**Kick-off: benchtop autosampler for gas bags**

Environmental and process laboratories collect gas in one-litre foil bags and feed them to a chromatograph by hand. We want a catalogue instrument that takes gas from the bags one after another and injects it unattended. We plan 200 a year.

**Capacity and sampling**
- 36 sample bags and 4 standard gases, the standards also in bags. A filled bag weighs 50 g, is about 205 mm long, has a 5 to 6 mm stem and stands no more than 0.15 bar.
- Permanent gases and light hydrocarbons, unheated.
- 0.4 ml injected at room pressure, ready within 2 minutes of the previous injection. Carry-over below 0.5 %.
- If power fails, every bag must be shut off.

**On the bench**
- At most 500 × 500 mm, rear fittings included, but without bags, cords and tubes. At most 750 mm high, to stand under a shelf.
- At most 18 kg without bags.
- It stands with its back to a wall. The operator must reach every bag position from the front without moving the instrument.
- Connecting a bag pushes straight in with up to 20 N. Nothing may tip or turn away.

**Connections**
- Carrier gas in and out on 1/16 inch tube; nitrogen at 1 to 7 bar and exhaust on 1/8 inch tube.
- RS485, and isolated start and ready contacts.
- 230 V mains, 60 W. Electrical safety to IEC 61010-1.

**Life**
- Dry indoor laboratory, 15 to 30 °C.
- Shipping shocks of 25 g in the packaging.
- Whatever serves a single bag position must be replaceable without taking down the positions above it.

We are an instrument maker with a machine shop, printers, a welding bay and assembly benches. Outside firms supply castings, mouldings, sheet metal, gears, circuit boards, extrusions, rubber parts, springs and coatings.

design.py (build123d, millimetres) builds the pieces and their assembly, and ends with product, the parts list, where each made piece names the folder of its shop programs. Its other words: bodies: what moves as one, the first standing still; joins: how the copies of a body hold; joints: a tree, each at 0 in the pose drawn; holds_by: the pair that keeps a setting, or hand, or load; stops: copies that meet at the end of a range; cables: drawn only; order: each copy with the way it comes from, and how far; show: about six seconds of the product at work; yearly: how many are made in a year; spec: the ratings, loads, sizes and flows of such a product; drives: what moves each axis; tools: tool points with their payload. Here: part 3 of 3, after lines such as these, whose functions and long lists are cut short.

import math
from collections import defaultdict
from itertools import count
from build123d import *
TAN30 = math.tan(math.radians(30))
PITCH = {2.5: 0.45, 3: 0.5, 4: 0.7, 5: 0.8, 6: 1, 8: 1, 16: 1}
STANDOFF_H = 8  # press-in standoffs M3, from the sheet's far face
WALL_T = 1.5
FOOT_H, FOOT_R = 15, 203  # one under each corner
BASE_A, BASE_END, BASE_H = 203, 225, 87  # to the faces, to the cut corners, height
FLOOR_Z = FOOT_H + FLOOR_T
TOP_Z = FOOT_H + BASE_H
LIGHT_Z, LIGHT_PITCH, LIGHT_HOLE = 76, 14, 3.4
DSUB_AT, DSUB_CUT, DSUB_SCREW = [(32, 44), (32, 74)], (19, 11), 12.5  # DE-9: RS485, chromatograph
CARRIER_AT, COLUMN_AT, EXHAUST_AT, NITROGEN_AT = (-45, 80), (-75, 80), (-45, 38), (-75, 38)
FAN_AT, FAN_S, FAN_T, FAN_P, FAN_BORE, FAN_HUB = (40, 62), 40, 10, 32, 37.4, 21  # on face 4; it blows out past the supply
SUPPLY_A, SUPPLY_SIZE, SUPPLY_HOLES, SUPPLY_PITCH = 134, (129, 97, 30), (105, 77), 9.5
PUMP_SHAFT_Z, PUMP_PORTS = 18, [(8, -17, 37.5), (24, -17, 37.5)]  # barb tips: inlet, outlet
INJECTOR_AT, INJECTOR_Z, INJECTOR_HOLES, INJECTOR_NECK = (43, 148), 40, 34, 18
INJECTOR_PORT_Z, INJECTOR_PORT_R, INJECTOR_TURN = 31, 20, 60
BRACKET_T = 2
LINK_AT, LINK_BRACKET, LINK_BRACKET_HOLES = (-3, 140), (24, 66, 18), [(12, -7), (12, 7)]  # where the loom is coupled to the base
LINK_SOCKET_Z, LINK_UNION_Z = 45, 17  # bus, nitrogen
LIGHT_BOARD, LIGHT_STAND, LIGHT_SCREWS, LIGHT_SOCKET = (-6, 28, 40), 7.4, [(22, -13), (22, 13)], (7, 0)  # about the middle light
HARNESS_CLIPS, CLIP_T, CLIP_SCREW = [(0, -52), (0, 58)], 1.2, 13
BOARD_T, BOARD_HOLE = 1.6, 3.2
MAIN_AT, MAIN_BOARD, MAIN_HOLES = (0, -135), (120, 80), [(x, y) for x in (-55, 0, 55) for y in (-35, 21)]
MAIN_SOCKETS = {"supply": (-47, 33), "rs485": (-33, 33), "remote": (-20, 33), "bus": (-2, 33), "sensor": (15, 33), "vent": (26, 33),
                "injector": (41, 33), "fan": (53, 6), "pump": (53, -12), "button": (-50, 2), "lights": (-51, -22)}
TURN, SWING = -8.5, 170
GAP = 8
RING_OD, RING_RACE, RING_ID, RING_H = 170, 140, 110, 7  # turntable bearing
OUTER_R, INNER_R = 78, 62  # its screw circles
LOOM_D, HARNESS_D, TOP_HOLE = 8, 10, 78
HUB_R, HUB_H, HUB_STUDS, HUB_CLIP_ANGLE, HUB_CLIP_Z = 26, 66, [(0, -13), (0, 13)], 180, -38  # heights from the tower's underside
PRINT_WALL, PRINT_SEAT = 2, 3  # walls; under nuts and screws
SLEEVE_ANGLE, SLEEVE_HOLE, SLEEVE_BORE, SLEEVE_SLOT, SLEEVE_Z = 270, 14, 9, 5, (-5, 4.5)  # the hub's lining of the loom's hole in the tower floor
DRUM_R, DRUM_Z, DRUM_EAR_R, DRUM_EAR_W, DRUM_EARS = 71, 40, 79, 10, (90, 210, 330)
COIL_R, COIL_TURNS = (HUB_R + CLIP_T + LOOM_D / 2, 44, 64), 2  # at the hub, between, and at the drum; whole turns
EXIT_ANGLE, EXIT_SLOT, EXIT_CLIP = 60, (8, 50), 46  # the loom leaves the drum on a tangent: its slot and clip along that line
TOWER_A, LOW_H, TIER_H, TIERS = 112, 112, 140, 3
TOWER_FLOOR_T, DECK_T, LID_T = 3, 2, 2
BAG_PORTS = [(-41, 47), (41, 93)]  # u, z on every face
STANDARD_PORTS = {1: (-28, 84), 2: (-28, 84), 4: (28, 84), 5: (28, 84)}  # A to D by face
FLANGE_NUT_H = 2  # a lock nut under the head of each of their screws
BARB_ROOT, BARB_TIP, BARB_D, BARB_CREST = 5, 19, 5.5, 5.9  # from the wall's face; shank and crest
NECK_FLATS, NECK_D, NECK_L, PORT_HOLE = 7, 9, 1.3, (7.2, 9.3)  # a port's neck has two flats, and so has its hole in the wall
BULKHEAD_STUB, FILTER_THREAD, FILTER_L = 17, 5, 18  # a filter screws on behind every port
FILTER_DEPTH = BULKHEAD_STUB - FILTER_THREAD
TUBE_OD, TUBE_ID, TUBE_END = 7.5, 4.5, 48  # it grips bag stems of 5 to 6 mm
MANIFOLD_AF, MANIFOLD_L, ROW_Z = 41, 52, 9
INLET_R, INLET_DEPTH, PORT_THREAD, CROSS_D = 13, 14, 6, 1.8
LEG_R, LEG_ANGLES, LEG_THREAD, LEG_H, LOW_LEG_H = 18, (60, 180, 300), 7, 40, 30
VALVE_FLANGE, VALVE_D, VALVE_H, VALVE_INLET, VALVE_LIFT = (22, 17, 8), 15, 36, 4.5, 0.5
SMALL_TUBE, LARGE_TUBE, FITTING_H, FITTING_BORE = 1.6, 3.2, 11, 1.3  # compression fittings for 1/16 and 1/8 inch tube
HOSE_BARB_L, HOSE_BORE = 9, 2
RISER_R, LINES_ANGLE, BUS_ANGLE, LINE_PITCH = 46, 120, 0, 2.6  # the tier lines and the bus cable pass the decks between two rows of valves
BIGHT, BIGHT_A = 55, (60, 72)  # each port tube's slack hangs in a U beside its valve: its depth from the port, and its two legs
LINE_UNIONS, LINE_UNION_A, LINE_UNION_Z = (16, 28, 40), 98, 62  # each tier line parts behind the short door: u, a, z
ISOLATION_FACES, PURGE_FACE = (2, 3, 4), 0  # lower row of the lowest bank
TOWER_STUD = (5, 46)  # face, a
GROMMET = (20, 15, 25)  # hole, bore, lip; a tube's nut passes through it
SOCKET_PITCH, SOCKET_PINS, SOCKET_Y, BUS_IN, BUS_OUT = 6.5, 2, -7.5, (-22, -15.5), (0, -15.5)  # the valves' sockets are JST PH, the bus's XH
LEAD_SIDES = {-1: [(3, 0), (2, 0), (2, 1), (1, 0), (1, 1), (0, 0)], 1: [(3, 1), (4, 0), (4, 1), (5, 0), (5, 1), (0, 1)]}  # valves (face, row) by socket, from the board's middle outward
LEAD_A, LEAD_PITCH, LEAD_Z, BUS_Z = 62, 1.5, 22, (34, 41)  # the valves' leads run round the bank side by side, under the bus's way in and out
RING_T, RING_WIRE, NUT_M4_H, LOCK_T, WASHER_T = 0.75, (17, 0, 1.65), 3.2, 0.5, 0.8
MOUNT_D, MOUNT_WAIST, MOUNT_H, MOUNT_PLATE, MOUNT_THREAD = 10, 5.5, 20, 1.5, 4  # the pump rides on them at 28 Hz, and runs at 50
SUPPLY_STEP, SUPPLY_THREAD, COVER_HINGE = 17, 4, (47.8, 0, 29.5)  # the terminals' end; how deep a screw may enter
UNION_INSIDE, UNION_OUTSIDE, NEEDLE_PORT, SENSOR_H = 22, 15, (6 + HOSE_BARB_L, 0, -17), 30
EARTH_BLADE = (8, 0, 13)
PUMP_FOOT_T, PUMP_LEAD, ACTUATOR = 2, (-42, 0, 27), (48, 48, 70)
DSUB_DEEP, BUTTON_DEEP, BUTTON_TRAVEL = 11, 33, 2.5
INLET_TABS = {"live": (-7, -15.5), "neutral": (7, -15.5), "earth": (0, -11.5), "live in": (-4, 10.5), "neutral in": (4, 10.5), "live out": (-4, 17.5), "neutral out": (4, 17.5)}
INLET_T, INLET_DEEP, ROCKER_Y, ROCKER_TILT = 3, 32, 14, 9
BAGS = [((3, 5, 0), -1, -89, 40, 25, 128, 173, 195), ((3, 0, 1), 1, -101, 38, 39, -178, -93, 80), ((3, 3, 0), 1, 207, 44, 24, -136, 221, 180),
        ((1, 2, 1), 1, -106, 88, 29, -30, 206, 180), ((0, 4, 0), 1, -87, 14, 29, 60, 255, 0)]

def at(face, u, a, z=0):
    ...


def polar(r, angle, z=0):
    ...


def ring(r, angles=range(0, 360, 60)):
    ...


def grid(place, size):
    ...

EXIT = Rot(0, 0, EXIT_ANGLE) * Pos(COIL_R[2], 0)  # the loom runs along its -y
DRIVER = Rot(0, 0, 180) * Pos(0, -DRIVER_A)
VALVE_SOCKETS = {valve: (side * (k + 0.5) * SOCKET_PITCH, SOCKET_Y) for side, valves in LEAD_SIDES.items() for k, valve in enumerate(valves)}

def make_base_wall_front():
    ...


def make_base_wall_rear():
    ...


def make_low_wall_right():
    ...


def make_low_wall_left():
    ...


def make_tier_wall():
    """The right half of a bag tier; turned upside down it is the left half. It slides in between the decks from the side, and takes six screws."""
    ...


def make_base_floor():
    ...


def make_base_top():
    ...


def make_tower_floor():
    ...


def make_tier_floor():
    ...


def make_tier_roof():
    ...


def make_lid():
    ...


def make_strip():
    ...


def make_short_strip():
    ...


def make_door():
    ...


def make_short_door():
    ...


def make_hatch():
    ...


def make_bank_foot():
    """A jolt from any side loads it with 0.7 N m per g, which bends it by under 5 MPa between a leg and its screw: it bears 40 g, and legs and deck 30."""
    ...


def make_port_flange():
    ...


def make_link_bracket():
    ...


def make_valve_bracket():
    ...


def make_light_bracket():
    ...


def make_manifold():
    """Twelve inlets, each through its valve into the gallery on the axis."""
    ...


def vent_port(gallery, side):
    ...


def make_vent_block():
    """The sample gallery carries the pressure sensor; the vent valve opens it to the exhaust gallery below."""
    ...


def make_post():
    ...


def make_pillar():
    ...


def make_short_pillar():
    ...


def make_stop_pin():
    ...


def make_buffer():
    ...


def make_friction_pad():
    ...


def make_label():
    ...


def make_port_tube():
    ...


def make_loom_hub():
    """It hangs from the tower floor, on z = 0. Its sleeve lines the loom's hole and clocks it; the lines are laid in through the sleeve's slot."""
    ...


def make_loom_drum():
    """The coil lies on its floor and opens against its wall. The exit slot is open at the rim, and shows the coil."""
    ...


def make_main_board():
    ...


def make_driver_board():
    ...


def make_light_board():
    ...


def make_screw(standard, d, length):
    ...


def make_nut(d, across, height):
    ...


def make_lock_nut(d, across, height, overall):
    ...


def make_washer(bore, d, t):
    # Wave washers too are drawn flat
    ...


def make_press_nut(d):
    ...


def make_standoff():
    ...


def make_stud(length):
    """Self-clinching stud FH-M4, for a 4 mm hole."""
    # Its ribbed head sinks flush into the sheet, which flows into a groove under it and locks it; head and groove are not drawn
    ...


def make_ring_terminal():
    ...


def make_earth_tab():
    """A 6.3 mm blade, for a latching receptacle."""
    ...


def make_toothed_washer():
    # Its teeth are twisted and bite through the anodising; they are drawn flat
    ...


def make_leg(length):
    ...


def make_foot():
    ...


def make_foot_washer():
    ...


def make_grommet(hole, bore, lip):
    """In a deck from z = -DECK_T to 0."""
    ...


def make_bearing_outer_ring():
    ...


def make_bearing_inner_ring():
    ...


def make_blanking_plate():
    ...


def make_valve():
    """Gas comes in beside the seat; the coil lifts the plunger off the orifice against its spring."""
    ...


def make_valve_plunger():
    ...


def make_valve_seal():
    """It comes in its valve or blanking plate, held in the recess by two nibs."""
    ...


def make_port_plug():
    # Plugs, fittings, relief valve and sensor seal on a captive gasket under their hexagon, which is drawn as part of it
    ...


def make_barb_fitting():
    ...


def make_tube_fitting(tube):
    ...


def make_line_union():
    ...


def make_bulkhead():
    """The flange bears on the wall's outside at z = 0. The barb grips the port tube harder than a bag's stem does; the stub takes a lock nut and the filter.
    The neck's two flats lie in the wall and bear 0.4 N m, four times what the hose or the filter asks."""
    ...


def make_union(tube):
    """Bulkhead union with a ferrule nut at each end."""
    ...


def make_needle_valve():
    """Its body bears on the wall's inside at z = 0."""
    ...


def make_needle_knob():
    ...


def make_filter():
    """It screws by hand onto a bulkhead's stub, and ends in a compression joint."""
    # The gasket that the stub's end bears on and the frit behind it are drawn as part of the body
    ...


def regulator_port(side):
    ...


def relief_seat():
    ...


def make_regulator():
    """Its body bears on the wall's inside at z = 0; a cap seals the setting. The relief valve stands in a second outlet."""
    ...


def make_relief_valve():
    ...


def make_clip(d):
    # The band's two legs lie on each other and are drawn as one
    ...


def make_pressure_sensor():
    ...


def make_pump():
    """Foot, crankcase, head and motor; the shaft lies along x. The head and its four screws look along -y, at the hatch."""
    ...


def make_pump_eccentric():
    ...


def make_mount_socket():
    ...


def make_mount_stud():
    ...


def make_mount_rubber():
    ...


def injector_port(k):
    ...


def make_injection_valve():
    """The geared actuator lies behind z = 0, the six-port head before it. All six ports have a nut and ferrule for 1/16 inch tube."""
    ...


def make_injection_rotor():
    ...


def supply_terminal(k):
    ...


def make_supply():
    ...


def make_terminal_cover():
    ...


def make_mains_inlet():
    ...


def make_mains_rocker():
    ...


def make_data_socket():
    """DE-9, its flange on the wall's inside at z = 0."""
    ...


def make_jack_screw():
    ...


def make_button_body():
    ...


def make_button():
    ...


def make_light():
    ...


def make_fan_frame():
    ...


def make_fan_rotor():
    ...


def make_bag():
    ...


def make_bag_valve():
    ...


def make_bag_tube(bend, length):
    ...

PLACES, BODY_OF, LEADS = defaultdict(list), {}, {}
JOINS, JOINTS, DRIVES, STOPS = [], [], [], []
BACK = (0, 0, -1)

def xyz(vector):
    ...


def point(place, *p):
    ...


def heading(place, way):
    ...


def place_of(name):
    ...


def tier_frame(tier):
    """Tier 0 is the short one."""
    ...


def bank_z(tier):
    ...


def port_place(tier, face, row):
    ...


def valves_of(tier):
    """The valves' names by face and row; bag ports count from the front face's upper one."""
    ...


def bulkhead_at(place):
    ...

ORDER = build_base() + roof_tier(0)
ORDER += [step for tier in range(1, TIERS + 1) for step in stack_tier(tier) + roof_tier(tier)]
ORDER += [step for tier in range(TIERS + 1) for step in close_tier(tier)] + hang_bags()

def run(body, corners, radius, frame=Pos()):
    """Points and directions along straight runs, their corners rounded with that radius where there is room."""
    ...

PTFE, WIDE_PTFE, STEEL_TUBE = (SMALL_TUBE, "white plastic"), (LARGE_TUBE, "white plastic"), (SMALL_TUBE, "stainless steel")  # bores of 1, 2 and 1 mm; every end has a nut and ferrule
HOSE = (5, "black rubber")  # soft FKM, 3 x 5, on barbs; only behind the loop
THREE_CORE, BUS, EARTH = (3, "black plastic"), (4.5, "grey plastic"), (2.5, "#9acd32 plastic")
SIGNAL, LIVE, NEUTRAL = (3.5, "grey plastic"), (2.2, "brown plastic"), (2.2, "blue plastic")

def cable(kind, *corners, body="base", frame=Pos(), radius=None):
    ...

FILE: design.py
def beside(corners, aside):
    """The corners of a line that keeps its place in a bundle round every bend; aside is that place at the start."""
    middle = [Vector(p) for p in corners]
    ways, moved = [(b - a).normalized() for a, b in zip(middle, middle[1:])], []
    for p, before, after in zip(middle, ways[:1] + ways, ways + ways[-1:]):
        mitre = (before + after).normalized()
        moved.append(p + aside - before * (aside.dot(mitre) / before.dot(mitre)))
        aside = aside - mitre * 2 * aside.dot(mitre)
    return moved


def both_leads(d, to_plus, *corners, **where):
    """A red and a black lead side by side."""
    return [cable((d, colour), *beside(corners, Vector(to_plus) * side), **where) for colour, side in (("red plastic", 1), ("black plastic", -1))]


def ease(f):
    f = min(max(f, 0), 1)
    return f * f * (3 - 2 * f)


def loom_on_hub():
    """The loom's middle in the tower's frame: down through the sleeve, and round the hub into its clip."""
    r, top, sweep = COIL_R[0], SLEEVE_Z[0], SLEEVE_ANGLE - HUB_CLIP_ANGLE
    bend = [polar(r + out, SLEEVE_ANGLE - sweep * along, top + (HUB_CLIP_Z - top) * down) for out, along, down in ((0, 0, 0.15), (0.3, 0.1, 0.5), (1, 0.42, 0.88))]
    return [polar(r, SLEEVE_ANGLE, SLEEVE_Z[1]), *bend, polar(r / math.cos(math.radians(sweep / 6)), HUB_CLIP_ANGLE + sweep / 6, HUB_CLIP_Z), polar(r, HUB_CLIP_ANGLE, HUB_CLIP_Z)]


def loom_in_drum():
    start, top, low = HUB_CLIP_ANGLE + TURN, TOP_Z + GAP + HUB_CLIP_Z, DRUM_Z + PRINT_WALL + CLIP_T + LOOM_D / 2
    sweep, steps = start - EXIT_ANGLE + 360 * COIL_TURNS, 28
    inner, middle, outer = (r / math.cos(math.radians(sweep / steps / 2)) for r in COIL_R)
    coil = [polar(inner + (middle - inner) * ease(5 * f) + (outer - middle) * ease(4 * f - 3), start - sweep * (k + 0.5) / steps, top - (top - low) * f)
            for k in range(steps) for f in [k / (steps - 1)]]
    return [*coil, point(EXIT, 0, -EXIT_CLIP - 6, low)]


def in_loom(kind, offset, in_tower, in_base):
    """One of the loom's four lines. in_tower leads to above the sleeve, and in_base on from the drum's clip."""
    frame, hub = tier_frame(0), loom_on_hub()
    corners = beside([point(frame, p) for p in hub] + loom_in_drum(), heading(frame, offset))
    above = [point(frame, p) for p in [*in_tower, lifted(hub[0] + offset, in_tower[-1].Z)]]
    runs = [run("tower", [*above, corners[0]], 5 * kind[0]), run("tower", corners[:len(hub)], DRUM_R), run("base", corners[len(hub) - 1:], DRUM_R),
            run("base", [corners[-1], corners[-1] + heading(EXIT, (0, -4 * kind[0], 0)), *in_base], 5 * kind[0])]
    return {"d": kind[0], "finish": kind[1], "through": runs[0] + [station for part in runs[1:] for station in part[1:]]}


def in_harness(dx, dz):
    """The corners before and behind the two clips on the floor, at one place in the bundle."""
    (x, front), (_, rear) = HARNESS_CLIPS
    return [(x + dx, y, FLOOR_Z + CLIP_T + HARNESS_D / 2 + dz) for y in (front - 20, rear + 26)]


def lifted(p, z):
    return Vector(*tuple(p)[:2], z)


def driver_socket(x, y):
    return point(DRIVER, x, y, STANDOFF_H + BOARD_T)


def bus_lead(socket, z):
    """From its socket on a driver board, under the valves, to the riser."""
    p = driver_socket(*socket)
    return [p, lifted(p, z), at(3, -14, 60, z), polar(RISER_R, 52, z), polar(RISER_R, BUS_ANGLE, z)]


def main_socket(name, level, dx=0):
    """The socket, and the corner above it."""
    p = Vector(MAIN_AT) + Vector(MAIN_SOCKETS[name]) + (dx, 0, FOOT_H + STANDOFF_H + BOARD_T)
    return [p, lifted(p, level)]


def inlet_tip(tier, face, row):
    return at(face, 0, INLET_R, bank_z(tier) + (MANIFOLD_L / 2 + FITTING_H) * (1 if row else -1))


def valve_leads(tier, face, row):
    """A red and a black one, down from the coil and round the bank, each to its pin on the driver board."""
    z, (x, y) = bank_z(tier) + (ROW_Z if row else -ROW_Z), VALVE_SOCKETS[face, row]
    side, socket = next(side for side, valves in LEAD_SIDES.items() if (face, row) in valves), driver_socket(x, y)
    a = LEAD_A + LEAD_PITCH * (LEAD_SIDES[side].index((face, row)) + (side > 0))
    corners = [at(face - side * k, -side * a * TAN30, a, LEAD_Z) for k in range(side * (face - 3) % 6)]
    lane = [at(face, 0, a, LEAD_Z), *corners] if corners else [Vector(socket.X, a, LEAD_Z)]
    middle = [at(face, 0, MANIFOLD_AF / 2 + VALVE_H, z), at(face, 0, a, z), *lane, lifted(socket, LEAD_Z), socket]
    return [cable((1.2, colour), *beside(middle, at(face, 0.65 * side * pin, 0))[:-1], driver_socket(x, y + pin * SOCKET_PINS / 2), body="tower", frame=tier_frame(tier), radius=4)
            for colour, pin in (("red plastic", -1), ("black plastic", 1))]


def port_tube(tier, face, row):
    """About 200 long: its bight opens as the wall or door is drawn out, and 180 reach the farthest filter at WALL_PULL."""
    (u, z), tip, (inner, outer) = BAG_PORTS[row] if tier else STANDARD_PORTS[face], inlet_tip(tier, face, row), BIGHT_A
    level, turn = (tip.Z + 8, z - BIGHT) if row else (tip.Z - 8, z + BIGHT)
    bight = [at(face, 0.6 * u, inner, level), at(face, 0.6 * u, inner, turn), at(face, 0.85 * u, outer, turn), at(face, u, outer, z)]
    return [tip, lifted(tip, level), at(face, u / 7, 46, level), *bight, at(face, u, TOWER_A - FILTER_DEPTH - FILTER_L, z)]


def tier_cables(tier):
    # The ties that bundle the valves' leads are not drawn
    cables, where = [], dict(body="tower", frame=tier_frame(tier))
    for face, row in valves_of(tier):
        cables += valve_leads(tier, face, row)
        if tier or row:
            cables.append(cable(PTFE, *port_tube(tier, face, row), **where))
    if tier:
        below, floor = (tier_frame(n).position.Z - tier_frame(tier).position.Z for n in (tier - 1, 0))
        u, valve = LINE_UNIONS[tier - 1], ISOLATION_FACES[tier - 1]
        drop, union = polar(RISER_R, LINES_ANGLE) + polar(LINE_PITCH * (tier - 2), LINES_ANGLE + 90), at(3, u, LINE_UNION_A)
        end = inlet_tip(0, valve, 0) + (0, 0, floor)
        down = [(0, 0, 22), lifted(drop, 22), lifted(drop, floor + 96), lifted(union, floor + 96), lifted(union, floor + 38), at(3, u - 10, 52, floor + 32)]
        cables.append(cable(PTFE, (0, 0, inlet_tip(tier, 0, 0).Z), *down, at(valve, 0, 34, floor + 15), lifted(end, floor + 15), end, **where))
        cables.append(cable(BUS, *[p + (0, 0, below) for p in bus_lead(BUS_OUT, BUS_Z[1])], *reversed(bus_lead(BUS_IN, BUS_Z[0])), radius=16, **where))
    return cables

def base_cables():
    def on(name, *p):
        return point(place_of(name), *p)

    def port(k, r):
        return point(place_of("Injection valve-1") * injector_port(k), 0, 0, r)

    def rear(place, depth):
        return at(3, place[0], BASE_A - depth, place[1])

    def vent(gallery, side, out=0):
        barbed = (gallery, side) in ((0, -1), (1, 1))
        return point(place_of("Vent block-1") * vent_port(gallery, side), 0, 0, (3 + HOSE_BARB_L if barbed else FITTING_H) + out)

    def terminal(k, out):
        """The corner before a terminal of the supply, and its screw."""
        return [on("Supply-1", supply_terminal(k) + (3.3 + dx, 0, -0.9)) for dx in (out, 0)]

    def tab(name, out=0):
        return on("Mains inlet-1", *INLET_TABS[name], -INLET_DEEP - out)

    def earth(name, out=0):
        return on(LEADS[name], Vector(RING_WIRE) + (out, 0, 0))

    def bay(u, a, z):
        return at(2, u, a, z)

    def link(z, out):
        return bay(LINK_AT[0], LINK_AT[1] + out, FLOOR_Z + z)

    def regulator(side, out=0):
        return point(place_of("Regulator-1") * regulator_port(side), 0, 0, FITTING_H + out)

    def needle(side, out=0):
        return on("Needle valve-1", Vector(side * (NEEDLE_PORT[0] + out), 0, NEEDLE_PORT[2]))

    def pump(k, out=0):
        return on("Pump-1", Vector(PUMP_PORTS[k]) + (0, out, 0))

    tip, purge = INJECTOR_PORT_R, inlet_tip(0, PURGE_FACE, 0)
    coil = [on("Injection valve-1", polar(28, 30 * k, 45 + k / 5)) for k in range(1, 30)]
    lead_out, fan_lead = on("Light board-1", *LIGHT_SOCKET), on("Fan frame-1", 0, FAN_S / 2, FAN_T / 2)
    sensor_top, vent_top = on("Pressure sensor-1", 0, 0, SENSOR_H), on("Valve-1", 0, 0, VALVE_H)
    stud_wire = at(TOWER_STUD[0], RING_WIRE[0], TOWER_STUD[1], TOWER_FLOOR_T + LOCK_T + NUT_M4_H + RING_WIRE[2])
    blade = on(LEADS["to top"], *EARTH_BLADE)
    sample, nitrogen, bond, bus = polar(2.7, 88), polar(2.7, 212), polar(2.3, 150), polar(1.4, 330)
    return [
        # The loom: common line, nitrogen, earth and bus. Spiral wrap holds them together from sleeve to drum; it is not drawn
        in_loom(PTFE, sample, [Vector(0, 0, purge.Z), Vector(0, 0, 14), polar(34, 238, 14), polar(34, 238, 34)],
                [bay(-22, 112, 54), bay(-22, 176, 54), bay(8, 176, 42), bay(12, 179, 28), port(4, 36), port(4, tip)]),
        in_loom(PTFE, nitrogen, [purge, lifted(purge, 17), polar(48, 250, 17), polar(48, 250, 34)],
                [bay(-18, 112, 50), bay(-18, 168, 50), link(LINK_UNION_Z, 28), link(LINK_UNION_Z, BRACKET_T + UNION_OUTSIDE)]),
        in_loom(EARTH, bond, [stud_wire, stud_wire + at(TOWER_STUD[0], 10, 0), polar(38, 248, 24)], [bay(-20, 87, 74), earth("to tower", 14), earth("to tower")]),
        in_loom(BUS, bus, [*bus_lead(BUS_IN, BUS_Z[0])[:-1], polar(38, 325, BUS_Z[0])], [bay(-30, 96, 93), link(74, 10), link(74, 46), link(LINK_SOCKET_Z, 46), link(LINK_SOCKET_Z, 6)]),
        cable(BUS, *main_socket("bus", 56), (60, -88, 56), bay(-75, 105, 26), link(7, -35), link(LINK_SOCKET_Z, -35), link(LINK_SOCKET_Z, -DSUB_DEEP)),
        # Gas: injection valve and loop, vent block, needle valve, pump, exhaust; nitrogen through its regulator; carrier gas
        cable(STEEL_TUBE, port(0, tip), port(0, 28), on("Injection valve-1", 28, 0, 45), *coil, on("Injection valve-1", -34, 0, 51), port(3, 34), port(3, tip), radius=28),
        cable(PTFE, port(5, tip), port(5, 34), bay(75, 170, 30), vent(0, 1, 16), vent(0, 1)),
        cable(HOSE, vent(0, -1), vent(0, -1, 28), needle(1, 35), needle(1), radius=18),
        cable(HOSE, needle(-1), needle(-1, 16), needle(-1, 16) + (0, -26, 0), bay(80, 112, 89), bay(10, 112, 89), pump(0, 45), pump(0)),
        cable(HOSE, pump(1), pump(1, 32), bay(10, 125, 94), lifted(vent(1, 1, 15), 94), vent(1, 1, 15), vent(1, 1), radius=15),
        cable(WIDE_PTFE, vent(1, -1), vent(1, -1, 13), vent(1, -1, 13) + (0, 28, 0), rear(EXHAUST_AT, 45), rear(EXHAUST_AT, UNION_INSIDE)),
        cable(WIDE_PTFE, rear(NITROGEN_AT, UNION_INSIDE), rear(NITROGEN_AT, 56), regulator(-1, 14), regulator(-1)),
        cable(PTFE, regulator(1), regulator(1, 10), bay(74, 142, 60), bay(74, 140, 24), bay(14, 134, 24), bay(14, 111, 36), link(LINK_UNION_Z, -29), link(LINK_UNION_Z, BRACKET_T - UNION_INSIDE)),
        cable(STEEL_TUBE, port(1, tip), port(1, 34), bay(84, 150, 88), rear(CARRIER_AT, 42), rear(CARRIER_AT, UNION_INSIDE)),
        cable(STEEL_TUBE, port(2, tip), port(2, 39), bay(80, 160, 93), rear(COLUMN_AT, 42), rear(COLUMN_AT, UNION_INSIDE)),
        # Mains and earth
        *[cable(kind, tab(pole), tab(pole, 12), tab(pole + " in", 12), tab(pole + " in")) for kind, pole in ((LIVE, "live"), (NEUTRAL, "neutral"))],
        *[cable(kind, tab(pole), tab(pole, out), *terminal(k, 20)) for kind, pole, out, k in ((LIVE, "live out", 14, 6), (NEUTRAL, "neutral out", 30, 5))],
        cable(EARTH, tab("earth"), tab("earth", 12), (-66, 162, 30), earth("inlet", 14), earth("inlet")),
        cable(EARTH, earth("to supply"), earth("to supply", 14), *terminal(4, 16)),
        cable(EARTH, earth("to rear wall"), earth("to rear wall", 14), earth("rear wall", 22), earth("rear wall")),
        cable(EARTH, blade, lifted(blade, 52), bay(-22, 189, 70), bay(-24, 170, 93), bay(-70, 120, 93), earth("top", 14), earth("top")),
        cable(EARTH, earth("to front wall"), earth("to front wall", 14), (-172, -66, 56), earth("front wall", 18) + (0, 0, 26), earth("front wall", 18), earth("front wall")),
        # 24 V and signals
        *[cable((2, colour), *main_socket("supply", 46, 1.6 * dx), *in_harness(-3.5, dx), (-28 - 2 * dx, 104, 28), *terminal(k, 20))
          for colour, dx, k in (("red plastic", 1.25, 0), ("black plastic", -1.25, 2))],
        cable(SIGNAL, *main_socket("button", 58), (-76, -133, 58), on("Button body-1", 0, 0, -58), on("Button body-1", 0, 0, -BUTTON_DEEP)),
        cable(SIGNAL, *main_socket("lights", LIGHT_Z), lead_out + (0, 36, 0), lead_out),
        cable(SIGNAL, *main_socket("rs485", 50), *in_harness(-0.6, -2.6), (-26, 112, 44), rear(DSUB_AT[0], 60), rear(DSUB_AT[0], WALL_T + DSUB_DEEP)),
        cable(SIGNAL, *main_socket("remote", 58), *in_harness(-0.7, 2.4), (-20, 116, 74), rear(DSUB_AT[1], 50), rear(DSUB_AT[1], WALL_T + DSUB_DEEP)),
        cable(THREE_CORE, *main_socket("sensor", 48), *in_harness(2.7, -1), (0, 104, 88), lifted(sensor_top, 88), sensor_top),
        *both_leads(1.2, (-0.7, 0, 0), *main_socket("vent", 46), *in_harness(2.8, 2.3), (14, 100, 91), lifted(vent_top, 91), vent_top, radius=10),
        cable(SIGNAL, *main_socket("injector", 44), (70, -80, 40), bay(-70, 95, 22), on("Injection valve-1", 0, -37, -53), on("Injection valve-1", 0, -ACTUATOR[1] / 2, -53)),
        *both_leads(1.6, (0, -1.25, 0), *main_socket("pump", 63), on("Pump-1", Vector(PUMP_LEAD) - (14, 0, 0)), on("Pump-1", PUMP_LEAD)),
        *both_leads(1.2, (0, -1, 0), *main_socket("fan", 72), (-70, -95, 72), (-186, 0, 56), at(4, 85, 180, 32), at(4, 66, 196, 32), lifted(fan_lead, 32), fan_lead, radius=10),
    ]


def copies(name, piece):
    return [place * piece for place in PLACES[name]]


if __name__ == "__main__":
    assembly = Compound(children=[
        *copies("Base floor", make_base_floor()),  # Base floor
        *copies("Base top", make_base_top()),  # Base top
        *copies("Base wall front", make_base_wall_front()),  # Base wall front
        *copies("Base wall rear", make_base_wall_rear()),  # Base wall rear
        *copies("Hatch", make_hatch()),  # Hatch
        *copies("Post", make_post()),  # Post
        *copies("Valve bracket", make_valve_bracket()),  # Valve bracket
        *copies("Light bracket", make_light_bracket()),  # Light bracket
        *copies("Link bracket", make_link_bracket()),  # Link bracket
        *copies("Loom hub", make_loom_hub()),  # Loom hub
        *copies("Loom drum", make_loom_drum()),  # Loom drum
        *copies("Vent block", make_vent_block()),  # Vent block
        *copies("Friction pad", make_friction_pad()),  # Friction pad
        *copies("Stop pin", make_stop_pin()),  # Stop pin
        *copies("Buffer", make_buffer()),  # Buffer
        *copies("Tower floor", make_tower_floor()),  # Tower floor
        *copies("Low wall right", make_low_wall_right()),  # Low wall right
        *copies("Low wall left", make_low_wall_left()),  # Low wall left
        *copies("Short strip", make_short_strip()),  # Short strip
        *copies("Short door", make_short_door()),  # Short door
        *copies("Port flange", make_port_flange()),  # Port flange
        *copies("Tier floor", make_tier_floor()),  # Tier floor
        *copies("Tier wall", make_tier_wall()),  # Tier wall
        *copies("Tier roof", make_tier_roof()),  # Tier roof
        *copies("Pillar", make_pillar()),  # Pillar
        *copies("Short pillar", make_short_pillar()),  # Short pillar
        *copies("Strip", make_strip()),  # Strip
        *copies("Door", make_door()),  # Door
        *copies("Lid", make_lid()),  # Lid
        *copies("Manifold", make_manifold()),  # Manifold
        *copies("Bank foot", make_bank_foot()),  # Bank foot
        *copies("Label", make_label()),  # Label
        *copies("Port tube", make_port_tube()),  # Port tube
        *copies("Main board", make_main_board()),  # Main board
        *copies("Driver board", make_driver_board()),  # Driver board
        *copies("Light board", make_light_board()),  # Light board
        *copies("Bearing outer ring", make_bearing_outer_ring()),  # Bearing outer ring
        *copies("Bearing inner ring", make_bearing_inner_ring()),  # Bearing inner ring
        *copies("Valve", make_valve()),  # Valve
        *copies("Valve plunger", make_valve_plunger()),  # Valve plunger
        *copies("Valve seal", make_valve_seal()),  # Valve seal
        *copies("Blanking plate", make_blanking_plate()),  # Blanking plate
        *copies("Blanking seal", make_valve_seal()),  # Blanking seal
        *copies("Tube fitting", make_tube_fitting(SMALL_TUBE)),  # Tube fitting
        *copies("Exhaust fitting", make_tube_fitting(LARGE_TUBE)),  # Exhaust fitting
        *copies("Line union", make_line_union()),  # Line union
        *copies("Barb fitting", make_barb_fitting()),  # Barb fitting
        *copies("Port plug", make_port_plug()),  # Port plug
        *copies("Bulkhead", make_bulkhead()),  # Bulkhead
        *copies("Pump", make_pump()),  # Pump
        *copies("Pump eccentric", make_pump_eccentric()),  # Pump eccentric
        *copies("Mount rubber", make_mount_rubber()),  # Mount rubber
        *copies("Mount socket", make_mount_socket()),  # Mount socket
        *copies("Mount stud", make_mount_stud()),  # Mount stud
        *copies("Injection valve", make_injection_valve()),  # Injection valve
        *copies("Injection rotor", make_injection_rotor()),  # Injection rotor
        *copies("Pressure sensor", make_pressure_sensor()),  # Pressure sensor
        *copies("Filter", make_filter()),  # Filter
        *copies("Regulator", make_regulator()),  # Regulator
        *copies("Relief valve", make_relief_valve()),  # Relief valve
        *copies("Needle valve", make_needle_valve()),  # Needle valve
        *copies("Needle knob", make_needle_knob()),  # Needle knob
        *copies("Carrier union", make_union(SMALL_TUBE)),  # Carrier union
        *copies("Gas union", make_union(LARGE_TUBE)),  # Gas union
        *copies("Supply", make_supply()),  # Supply
        *copies("Terminal cover", make_terminal_cover()),  # Terminal cover
        *copies("Mains inlet", make_mains_inlet()),  # Mains inlet
        *copies("Mains rocker", make_mains_rocker()),  # Mains rocker
        *copies("Button body", make_button_body()),  # Button body
        *copies("Button", make_button()),  # Button
        *copies("Light", make_light()),  # Light
        *copies("Data socket", make_data_socket()),  # Data socket
        *copies("Jack screw", make_jack_screw()),  # Jack screw
        *copies("Fan frame", make_fan_frame()),  # Fan frame
        *copies("Fan rotor", make_fan_rotor()),  # Fan rotor
        *copies("Foot", make_foot()),  # Foot
        *copies("Foot washer", make_foot_washer()),  # Foot washer
        *copies("Grommet", make_grommet(*GROMMET)),  # Grommet
        *copies("Clip", make_clip(HARNESS_D)),  # Clip
        *copies("Loom clip", make_clip(LOOM_D)),  # Loom clip
        *copies("Leg", make_leg(LEG_H)),  # Leg
        *copies("Short leg", make_leg(LOW_LEG_H)),  # Short leg
        *copies("Ring terminal", make_ring_terminal()),  # Ring terminal
        *copies("Earth tab", make_earth_tab()),  # Earth tab
        *copies("Toothed washer", make_toothed_washer()),  # Toothed washer
        *copies("Wave washer M3", make_washer(3.2, 7, LOCK_T)),  # Wave washer M3
        *copies("Wave washer M4", make_washer(4.3, 9, LOCK_T)),  # Wave washer M4
        *copies("Wave washer M6", make_washer(6.4, 12, LOCK_T)),  # Wave washer M6
        *copies("Washer M4", make_washer(4.3, 9, WASHER_T)),  # Washer M4
        *copies("Stud", make_stud(16)),  # Stud
        *copies("Standoff", make_standoff()),  # Standoff
        *copies("Press nut M3", make_press_nut(3)),  # Press nut M3
        *copies("Press nut M4", make_press_nut(4)),  # Press nut M4
        *copies("Lock nut M3", make_lock_nut(3, 5.5, 2.4, 4)),  # Lock nut M3
        *copies("Lock nut M4", make_lock_nut(4, 7, NUT_M4_H, 5)),  # Lock nut M4
        *copies("Nut M4", make_nut(4, 7, NUT_M4_H)),  # Nut M4
        *copies("Bulkhead nut", make_lock_nut(6, 10, 4.5, 6)),  # Bulkhead nut
        *copies("Panel nut M8", make_nut(8, 13, 4)),  # Panel nut M8
        *copies("Panel nut M16", make_nut(16, 18, 3)),  # Panel nut M16
        *copies("Cover screw", make_screw("ISO4762", 3, 6)),  # Cover screw
        *copies("Flange nut", make_nut(2.5, 5, FLANGE_NUT_H)),  # Flange nut
        *copies("Flange screw", make_screw("ISO4762", 2.5, 8)),  # Flange screw
        *copies("Valve screw", make_screw("ISO4762", 2.5, 12)),  # Valve screw
        *copies("Sunk screw M2.5x10", make_screw("ISO10642", 2.5, 10)),  # Sunk screw M2.5x10
        *copies("Sunk screw M3x8", make_screw("ISO10642", 3, 8)),  # Sunk screw M3x8
        *copies("Sunk screw M3x10", make_screw("ISO10642", 3, 10)),  # Sunk screw M3x10
        *copies("Sunk screw M5x20", make_screw("ISO10642", 5, 20)),  # Sunk screw M5x20
        *copies("Button screw M3x6", make_screw("ISO7380", 3, 6)),  # Button screw M3x6
        *copies("Button screw M3x8", make_screw("ISO7380", 3, 8)),  # Button screw M3x8
        *copies("Button screw M3x16", make_screw("ISO7380", 3, 16)),  # Button screw M3x16
        *copies("Button screw M4x6", make_screw("ISO7380", 4, 6)),  # Button screw M4x6
        *copies("Button screw M4x8", make_screw("ISO7380", 4, 8)),  # Button screw M4x8
        *copies("Button screw M4x10", make_screw("ISO7380", 4, 10)),  # Button screw M4x10
        *copies("Button screw M4x12", make_screw("ISO7380", 4, 12)),  # Button screw M4x12
        *copies("Button screw M5x10", make_screw("ISO7380", 5, 10)),  # Button screw M5x10
        *copies("Button screw M5x12", make_screw("ISO7380", 5, 12)),  # Button screw M5x12
        *copies("Bag", make_bag()),  # Bag
        *copies("Bag valve", make_bag_valve()),  # Bag valve
        *copies("Bag tube A", make_bag_tube(*BAGS[0][3:5])),  # Bag tube A
        *copies("Bag tube B", make_bag_tube(*BAGS[1][3:5])),  # Bag tube B
        *copies("Bag tube C", make_bag_tube(*BAGS[2][3:5])),  # Bag tube C
        *copies("Bag tube D", make_bag_tube(*BAGS[3][3:5])),  # Bag tube D
        *copies("Bag tube E", make_bag_tube(*BAGS[4][3:5])),  # Bag tube E
    ])


def made(folder, material, finish, **more):
    return {"folder": folder, "material": material, "finish": finish, **more}


def standard(name):
    return {"bought": name, "finish": "stainless steel"}


def bought(name, material, finish, grams, *threads, **more):
    return {"bought": name, "material": material, "finish": finish, "grams": grams, **({"threads": list(threads)} if threads else {}), **more}


def female(d, top, length):
    return {"male": False, "d": d, "pitch": PITCH[d], "from": xyz(top), "to": xyz(Vector(top) - (0, 0, length))}


def male(d, top, length):
    return {**female(d, top, length), "male": True}


def leg(length, grams):
    return bought(f"brass pillar M3, {length} long, stud and socket", "brass", "brass", grams, male(3, (0, 0, -0.75), 5.25), female(3, (0, 0, length), 6))


AL, SILVER, SATIN, BLUE, MILKY = "aluminium 5052-H32", "#dcdce4 anodised", "#d6d7df anodised", "#0aa2e2 anodised", "#e9ecf4 plastic"
PORT_STUD = male(5, (0, 0, -0.8), 3.2)
BEARING = f"ring turntable bearing {RING_OD} x {RING_ID} x {GAP}, aluminium, 60 kg"
VALVE = "sub-base solenoid valve 2/2, closed at rest, 1.2 mm orifice, FKM seat and captive face seal, locating pin, 24 V 2.5 W"
BLANK = "blanking plate for a sub-base valve station, with captive face seal and locating pin"
PUMP_NAME = "diaphragm gas pump 2 l/min, PTFE diaphragm, motor 24 V 10 W"
MOUNT = "waisted silicone buffer mount 10 x 20 M4, 20 Shore A, 1.5 N/mm, stud 10 mm and tapped hole"
SUPPLY_NAME = "enclosed power supply 24 V 108 W, 4.5 A, 129 x 97 x 30"
INJECTOR = "six-port two-position injection valve with geared actuator, 24 V 24 W"
NEEDLE = "panel needle valve M8x1, with barbs for 3 mm hose"
INLET = "IEC appliance inlet with switch and fuse, C14, 10 A, screwed"
BUTTON = "stainless latching switch with a light ring, 16 mm, 24 V 3 A"
FAN = "brushless motor fan 40 x 40 x 10, 24 V 1.2 W"
FOOT = "rubber foot 20 x 15, screw hole M4, 9 kg"
BAG = "foil gas sample bag 1 l with two valves"
BAG_TUBE = bought(f"silicone hose {TUBE_ID} x {TUBE_OD}, sold by the metre", "silicone", MILKY, 1, tube=TUBE_OD)
SWIVEL_RANGE = [-SWING - TURN, SWING - TURN]


def working_cycle():
    """The tower is turned by hand for loading. Before each bag, nitrogen rinses its tier, the common line and the loop; the bag is then sampled and injected.
    Last, the pump airs the ports that have no bag, as it does the used ones once theirs are off. Nitrogen and a port are never open together."""
    show = [{"move": {"swivel": 150}, "seconds": 0.8}, {"move": {"swivel": -50}, "seconds": 0.9},
            {"move": {"swivel": 0, "mains switch": 2 * ROCKER_TILT, "button": BUTTON_TRAVEL}, "seconds": 0.4}]
    turns = count(1)

    def pumping(valves):
        turn = next(turns)
        return {"move": {**valves, "pump": 360 * turn, "fan": 720 * turn}, "seconds": 0.1, "steady": True}

    loaded = [valves_of(tier)[face, row if tier else 1] for (tier, face, row), *_ in BAGS]
    for ((tier, *_), *_), port in zip(BAGS, loaded):
        line = [f"tier {tier}"] if tier else []
        show += [pumping(dict.fromkeys(line, VALVE_LIFT)),  # empty the line
                 pumping({"purge": VALVE_LIFT}), pumping({"purge": 0}),  # fill it with nitrogen and empty it again, five times over
                 pumping({port: VALVE_LIFT}),  # fill the loop; the pump then stops, and the bag brings it back to the room's pressure
                 {"move": {**dict.fromkeys([port, *line], 0), "vent": VALVE_LIFT}, "seconds": 0.1},  # let it settle
                 {"move": {"vent": 0, "injection": INJECTOR_TURN}, "seconds": 0.25},
                 {"move": {"injection": 0}, "seconds": 0.25}]  # it turns either way only with the tier's valves shut, to stay within 60 W
    for tier in range(TIERS + 1):
        free = [name for name in valves_of(tier).values() if name.startswith("port") and name not in loaded]
        line = [*free, *([f"tier {tier}"] if tier else [])]
        show += [pumping(dict.fromkeys(line, lift)) for lift in (VALVE_LIFT, 0)]
    return show


product = {
    "name": "Gas bag autosampler",
    "yearly": 200,
    "pieces": {
        "Base floor": made("base_floor", AL, SILVER),
        "Base top": made("base_top", AL, SATIN),
        "Base wall front": made("base_wall_front", AL, BLUE),
        "Base wall rear": made("base_wall_rear", AL, BLUE),
        "Hatch": made("hatch", AL, BLUE),
        "Post": made("post", "aluminium 6061-T6", "aluminium"),
        "Valve bracket": made("valve_bracket", AL, "aluminium"),
        "Light bracket": made("light_bracket", AL, "aluminium"),
        "Link bracket": made("link_bracket", AL, "aluminium"),
        "Loom hub": made("loom_hub", "PA12", "light grey plastic"),
        "Loom drum": made("loom_drum", "PETG", "light grey plastic"),
        "Vent block": made("vent_block", "aluminium 6061-T6", "aluminium"),
        "Friction pad": made("friction_pad", "felt", "black felt"),
        "Stop pin": made("stop_pin", "stainless steel 303", "stainless steel"),
        "Buffer": made("buffer", "rubber NBR", "black rubber"),
        "Tower floor": made("tower_floor", AL, SILVER),
        "Low wall right": made("low_wall_right", AL, SILVER),
        "Low wall left": made("low_wall_left", AL, SILVER),
        "Short strip": made("short_strip", AL, BLUE),
        "Short door": made("short_door", AL, SILVER),
        "Port flange": made("port_flange", AL, "aluminium"),
        "Tier floor": made("tier_floor", AL, SILVER),
        "Tier wall": made("tier_wall", AL, SILVER),
        "Tier roof": made("tier_roof", AL, SILVER),
        "Pillar": made("pillar", "aluminium 6061-T6", "aluminium"),
        "Short pillar": made("short_pillar", "aluminium 6061-T6", "aluminium"),
        "Strip": made("strip", AL, BLUE),
        "Door": made("door", AL, SILVER),
        "Lid": made("lid", AL, BLUE),
        "Manifold": made("manifold", "stainless steel 316", "stainless steel"),
        "Bank foot": made("bank_foot", AL, "aluminium"),
        "Label": made("label", "PET", "#8fd04a plastic"),
        "Port tube": made("port_tube", "silicone", MILKY, tube=TUBE_OD),
        "Main board": made("main_board", "FR4", "green plastic"),
        "Driver board": made("driver_board", "FR4", "green plastic"),
        "Light board": made("light_board", "FR4", "green plastic"),
        "Bearing outer ring": bought(BEARING, "aluminium", "aluminium", 125),
        "Bearing inner ring": bought(BEARING, "aluminium", "aluminium", 155, *[female(5, p + (0, 0, GAP), RING_H) for p in ring(INNER_R)]),
        "Valve": bought(VALVE, "stainless steel 316", "black plastic", 32),
        "Valve plunger": bought(VALVE, "stainless steel 430", "stainless steel", 3.5),
        "Valve seal": bought(VALVE, "rubber FKM", "#5a3a2a rubber", 0.07),
        "Blanking plate": bought(BLANK, "PPS-GF40", "black plastic", 5),
        "Blanking seal": bought(BLANK, "rubber FKM", "#5a3a2a rubber", 0.07),
        "Tube fitting": bought("compression fitting M5 for 1/16 inch tube, with nut, ferrule and seal", "stainless steel 316", "stainless steel", 3.4, PORT_STUD),
        "Exhaust fitting": bought("compression fitting M5 for 1/8 inch tube, with nut, ferrule and seal", "stainless steel 316", "stainless steel", 3.7, PORT_STUD),
        "Line union": bought("finger-tight in-line union for 1/16 inch tube, with two nuts and ferrules", "PPS-GF40", "#c9b896 plastic", 1.3),
        "Barb fitting": bought("barb fitting M5 for 3 mm hose, with seal", "stainless steel 316", "stainless steel", 1.9, PORT_STUD),
        "Port plug": bought("port plug M5, with seal", "stainless steel 316", "stainless steel", 1.6, PORT_STUD),
        "Bulkhead": bought("flanged bulkhead barb M6 for 4.5 mm hose, double-D neck", "PVDF", MILKY, 2, male(6, (0, 0, -NECK_L), BULKHEAD_STUB - NECK_L)),
        "Pump": bought(PUMP_NAME, "PPS-GF40", "dark grey plastic", 185),
        "Pump eccentric": bought(PUMP_NAME, "brass", "brass", 15),
        "Mount rubber": bought(MOUNT, "silicone", "grey rubber", 0.8),
        "Mount socket": bought(MOUNT, "zinc steel", "zinc steel", 1.5, female(4, (0, 0, MOUNT_H), MOUNT_THREAD)),
        "Mount stud": bought(MOUNT, "zinc steel", "zinc steel", 2, male(4, (0, 0, 0), 10)),
        "Injection valve": bought(INJECTOR, "stainless steel 316", "#34373c paint", 520, *[female(4, p, 8) for p in grid(Pos(), (INJECTOR_HOLES, INJECTOR_HOLES))]),
        "Injection rotor": bought(INJECTOR, "stainless steel 316", "stainless steel", 12),
        "Pressure sensor": bought("absolute pressure transducer M5, 0 to 2 bar, 5 V", "stainless steel 316", "stainless steel", 18, PORT_STUD),
        "Filter": bought("in-line gas filter 10 micron, M6 socket with gasket to 1/16 inch finger-tight nut and ferrule", "PVDF", MILKY, 2, female(6, (0, 0, FILTER_THREAD), FILTER_THREAD)),
        "Regulator": bought("panel pressure regulator M16x1, inlet to 7 bar, preset to 0.05 bar, 1/8 and 1/16 inch compression ports", "aluminium", "aluminium", 70, male(16, (0, 0, 7), 7),
                            {**female(5, relief_seat().position, PORT_THREAD), "to": xyz(point(relief_seat(), 0, 0, -PORT_THREAD))}),
        "Relief valve": bought("relief valve M5, opens at 0.1 bar", "brass", "brass", 10, PORT_STUD),
        "Needle valve": bought(NEEDLE, "stainless steel 316", "stainless steel", 28, male(8, (0, 0, 9), 9)),
        "Needle knob": bought(NEEDLE, "stainless steel 316", "stainless steel", 5),
        "Carrier union": bought("bulkhead union for 1/16 inch tube, M8x1", "stainless steel 316", "stainless steel", 14, male(8, (0, 0, 0), 11)),
        "Gas union": bought("bulkhead union for 1/8 inch tube, M8x1", "stainless steel 316", "stainless steel", 13, male(8, (0, 0, 0), 11)),
        "Supply": bought(SUPPLY_NAME, "aluminium", "aluminium", 340, *[female(3, p + (0, 0, SUPPLY_THREAD), SUPPLY_THREAD) for p in grid(Pos(), SUPPLY_HOLES)]),
        "Terminal cover": bought(SUPPLY_NAME, "PC", "clear", 2),
        "Mains inlet": bought(INLET, "PA6 V0", "black plastic", 28),
        "Mains rocker": bought(INLET, "PC", "red plastic", 1.5),
        "Button body": bought(BUTTON, "stainless steel 304", "stainless steel", 13.7, male(16, (0, 0, 0), 15)),
        "Button": bought(BUTTON, "stainless steel 304", "stainless steel", 2.3),
        "Light": bought("LED lamp 3 mm, 2 V 10 mA", "resin", "#4a5560 plastic", 0.1),
        "Data socket": bought("D-sub socket DE-9, solder cups, M3 inserts", "zinc steel", "nickel", 7, *[female(3, (u, 0, 0), 4) for u in (-DSUB_SCREW, DSUB_SCREW)]),
        "Jack screw": bought("D-sub jack screw M3", "brass", "nickel", 0.9, male(3, (0, 0, 0), 6)),
        "Fan frame": bought(FAN, "PBT-GF30", "black plastic", 9.9),
        "Fan rotor": bought(FAN, "PBT-GF30", "dark grey plastic", 6.8),
        "Foot": bought(FOOT, "rubber", "black rubber", 4.2),
        "Foot washer": bought(FOOT, "zinc steel", "zinc steel", 0.6),
        "Grommet": bought("rubber grommet for a 20 mm hole, 20 x 15, 2 mm panel", "rubber", "black rubber", 2, flexible=True),
        "Clip": bought("nylon P-clip 10 mm, 10 wide, M4, black", "PA6", "black plastic", 0.9),
        "Loom clip": bought("nylon P-clip 8 mm, 10 wide, M4, black", "PA6", "black plastic", 0.8),
        "Leg": leg(LEG_H, 8.9),
        "Short leg": leg(LOW_LEG_H, 6.7),
        "Ring terminal": bought("crimp ring terminal M4, 0.5-1.5 mm2", "copper", "tin", 0.6),
        "Earth tab": bought("angled earth tab 6.3 mm, M4", "brass", "tin", 0.9),
        "Toothed washer": bought("toothed lock washer DIN 6798 A, M4", "stainless steel 304", "stainless steel", 0.13),
        "Wave washer M3": standard("DIN137 M3"),
        "Wave washer M4": standard("DIN137 M4"),
        "Wave washer M6": standard("DIN137 M6"),
        "Washer M4": standard("ISO7089 M4"),
        "Stud": standard("STUD M4x16"),
        "Standoff": standard("STANDOFF M3x8"),
        "Press nut M3": standard("CLINCH M3"),
        "Press nut M4": standard("CLINCH M4"),
        "Lock nut M3": standard("ISO10511 M3"),
        "Lock nut M4": standard("ISO10511 M4"),
        "Nut M4": standard("ISO4032 M4"),
        "Bulkhead nut": bought("self-locking nylon nut M6, for plastic threads", "PA6", "white plastic", 0.35, female(6, (0, 0, 6), 6)),
        "Panel nut M8": standard("ISO4035 M8x1"),
        "Panel nut M16": bought("panel nut M16x1", "brass", "nickel", 2.4, female(16, (0, 0, 3), 3)),
        "Cover screw": standard("ISO4762 M3x6"),
        "Flange nut": standard("ISO4032 M2.5"),
        "Flange screw": standard("ISO4762 M2.5x8"),
        "Valve screw": standard("ISO4762 M2.5x12"),
        "Sunk screw M2.5x10": standard("ISO10642 M2.5x10"),
        "Sunk screw M3x8": standard("ISO10642 M3x8"),
        "Sunk screw M3x10": standard("ISO10642 M3x10"),
        "Sunk screw M5x20": standard("ISO10642 M5x20"),
        "Button screw M3x6": standard("ISO7380 M3x6"),
        "Button screw M3x8": standard("ISO7380 M3x8"),
        "Button screw M3x16": standard("ISO7380 M3x16"),
        "Button screw M4x6": standard("ISO7380 M4x6"),
        "Button screw M4x8": standard("ISO7380 M4x8"),
        "Button screw M4x10": standard("ISO7380 M4x10"),
        "Button screw M4x12": standard("ISO7380 M4x12"),
        "Button screw M5x10": standard("ISO7380 M5x10"),
        "Button screw M5x12": standard("ISO7380 M5x12"),
        "Bag": bought(BAG, "aluminium foil laminate", "#e6e6ee plastic", 12, prop=True),
        "Bag valve": bought(BAG, "PP", "#f3eef2 plastic", 3, prop=True),
        "Bag tube A": BAG_TUBE,
        "Bag tube B": BAG_TUBE,
        "Bag tube C": BAG_TUBE,
        "Bag tube D": BAG_TUBE,
        "Bag tube E": BAG_TUBE,
    },
    "bodies": {body: [name for name in BODY_OF if BODY_OF[name] == body] for body in dict.fromkeys(BODY_OF.values())},
    "joins": JOINS,
    "joints": [{"name": "swivel", "type": "hinge", "on": "base", "moves": "tower", "at": [0, 0, TOP_Z + GAP / 2], "axis": [0, 0, 1], "range": SWIVEL_RANGE,
                "holds_by": ["Friction pad-1", "Base top-1"]}, *JOINTS],
    "stops": [*[{"joint": "swivel", "at": end, "between": ["Buffer-2", "Buffer-1"]} for end in SWIVEL_RANGE], *STOPS],
    "drives": DRIVES,
    "tools": [{"on": bulkhead_at(port_place(TIERS, 0, 1)), "at": xyz(point(port_place(TIERS, 0, 1), 0, 0, BARB_TIP)), "payload_kg": 0.05}],
    # Mains, 100 to 240 V, 1.2 A at most: C14 inlet, T2A fuse in its drawer, two-pole switch, enclosed supply.
    # Earth: the inlet has its own stud on the rear wall, and a second one leads to the floor; from there leads go to supply, front wall and, by a latching receptacle behind the hatch, to the top.
    # The loom carries it from the top's stud to the tower floor.
    # The tiers hold only 24 V and are bonded by their screws.
    # 24 V, 4.5 A, from the supply by 0.75 mm2 leads: main board J1 (10 A), fuse F1 (4 A) and relay K1 (5 A), on tracks for 5 A. 2 A are drawn while a tier is aired, and 1.7 while the injection valve turns, which the controller allows only with the tier's valves shut.
    # The front button (J2, fuse F2, 0.25 A) carries only the relay's coil, and cuts every drive by it.
    # Each branch has its own fuse, sure to open at twice its rating, which its tracks, contacts and leads bear: pump F4 (1 A), injection actuator F5 (1.25 A), fan, vent valve and converter F6 (0.5 A).
    # The tower's branch has an electronic breaker, U6 and Q5, which limits it to 1.75 A (2.05 at most) and latches off until it is reset; F3 (2 A) backs it up. Its contacts bear 3 A, and its cores are 0.25 mm2.
    # 5 V, 0.5 A, from the main board's converter: controller, RS485, pressure sensor (J6), lights (J11). Each driver board makes its own 5 V, 20 mA.
    # Pump, 0.4 A: MOSFET, J10. Vent valve, 0.1 A: MOSFET, J7. Fan, 0.05 A: MOSFET, J9. Injection actuator, 1 A: power, command and position on J8.
    # Tower valves, 0.1 A each, two to sample and thirteen to air a tier: a MOSFET, a flyback diode and two leads each, on four driver boards in one chain from J5, through the DE-9 socket behind the hatch; a pull-up shuts them all when the controller resets.
    # Data sockets: RS485 on J3; the chromatograph's isolated start and ready on J4.
    # Gas: 0.2 l/min, set at the needle valve, through a loop of 0.4 ml; filter, valves and 2.5 m of 1 mm bore cost 0.1 bar. Standard gases come in bags like the samples: no port takes pressure.
    # Nitrogen comes at 1 to 7 bar; the regulator lets on 0.05 bar and the relief valve opens at 0.1, under the 0.15 that a bag stands.
    # Service: loop, rotor seal, pump and the loom's couplings through the hatch; supply and main board with the top lifted off, tower and all (ten screws round its rim, six under the posts).
    # No tier is unstacked for service. A driver board is unplugged and unscrewed behind its door, and comes out through it; the front and rear valves face the strip and the door.
    # With the strip off, each half wall has six screws and comes out sideways on its slack tubes, its filters with it, clear of the tower. Unhooked there, it leaves the side valves open to a straight driver.
    "cables": base_cables() + [c for tier in range(TIERS + 1) for c in tier_cables(tier)],
    "order": ORDER,
    "show": working_cycle(),

    "spec": {
        "grams": 13000,
        "size": [None, 2 * BASE_A, TOP_Z + GAP + LOW_H + TIERS * TIER_H + LID_T],  # across the base's flats, without fittings and bags
        "volts": 230, "watts": 60,
        "flows": [{"of": "air", "bar": 1, "bore": 1, "open": {"port 3-1": VALVE_LIFT}, "shut": {"port 3-1": 0},
                   "in": xyz(point(tier_frame(TIERS), inlet_tip(TIERS, 0, 1) - (0, 0, 2))), "out": xyz(point(tier_frame(TIERS), 0, 0, inlet_tip(TIERS, 0, 0).Z + 2))}],
        "loads": [{"on": bulkhead_at(port_place(TIERS, 1, 1)), "newtons": 20, "way": xyz(heading(port_place(TIERS, 1, 1), BACK)), "at": xyz(point(port_place(TIERS, 1, 1), 0, 0, BARB_TIP))},
                  {"on": "Manifold-2", "newtons": 260, "way": xyz(heading(tier_frame(1), (0, 1, 0))), "at": xyz(point(tier_frame(1), 0, 0, bank_z(1)))},
                  {"joint": "swivel", "newton_metres": 16}],  # a tube pushed on; a bank jolted by 25 g in shipping; the tower forced against its stop until the feet slip
    },
}
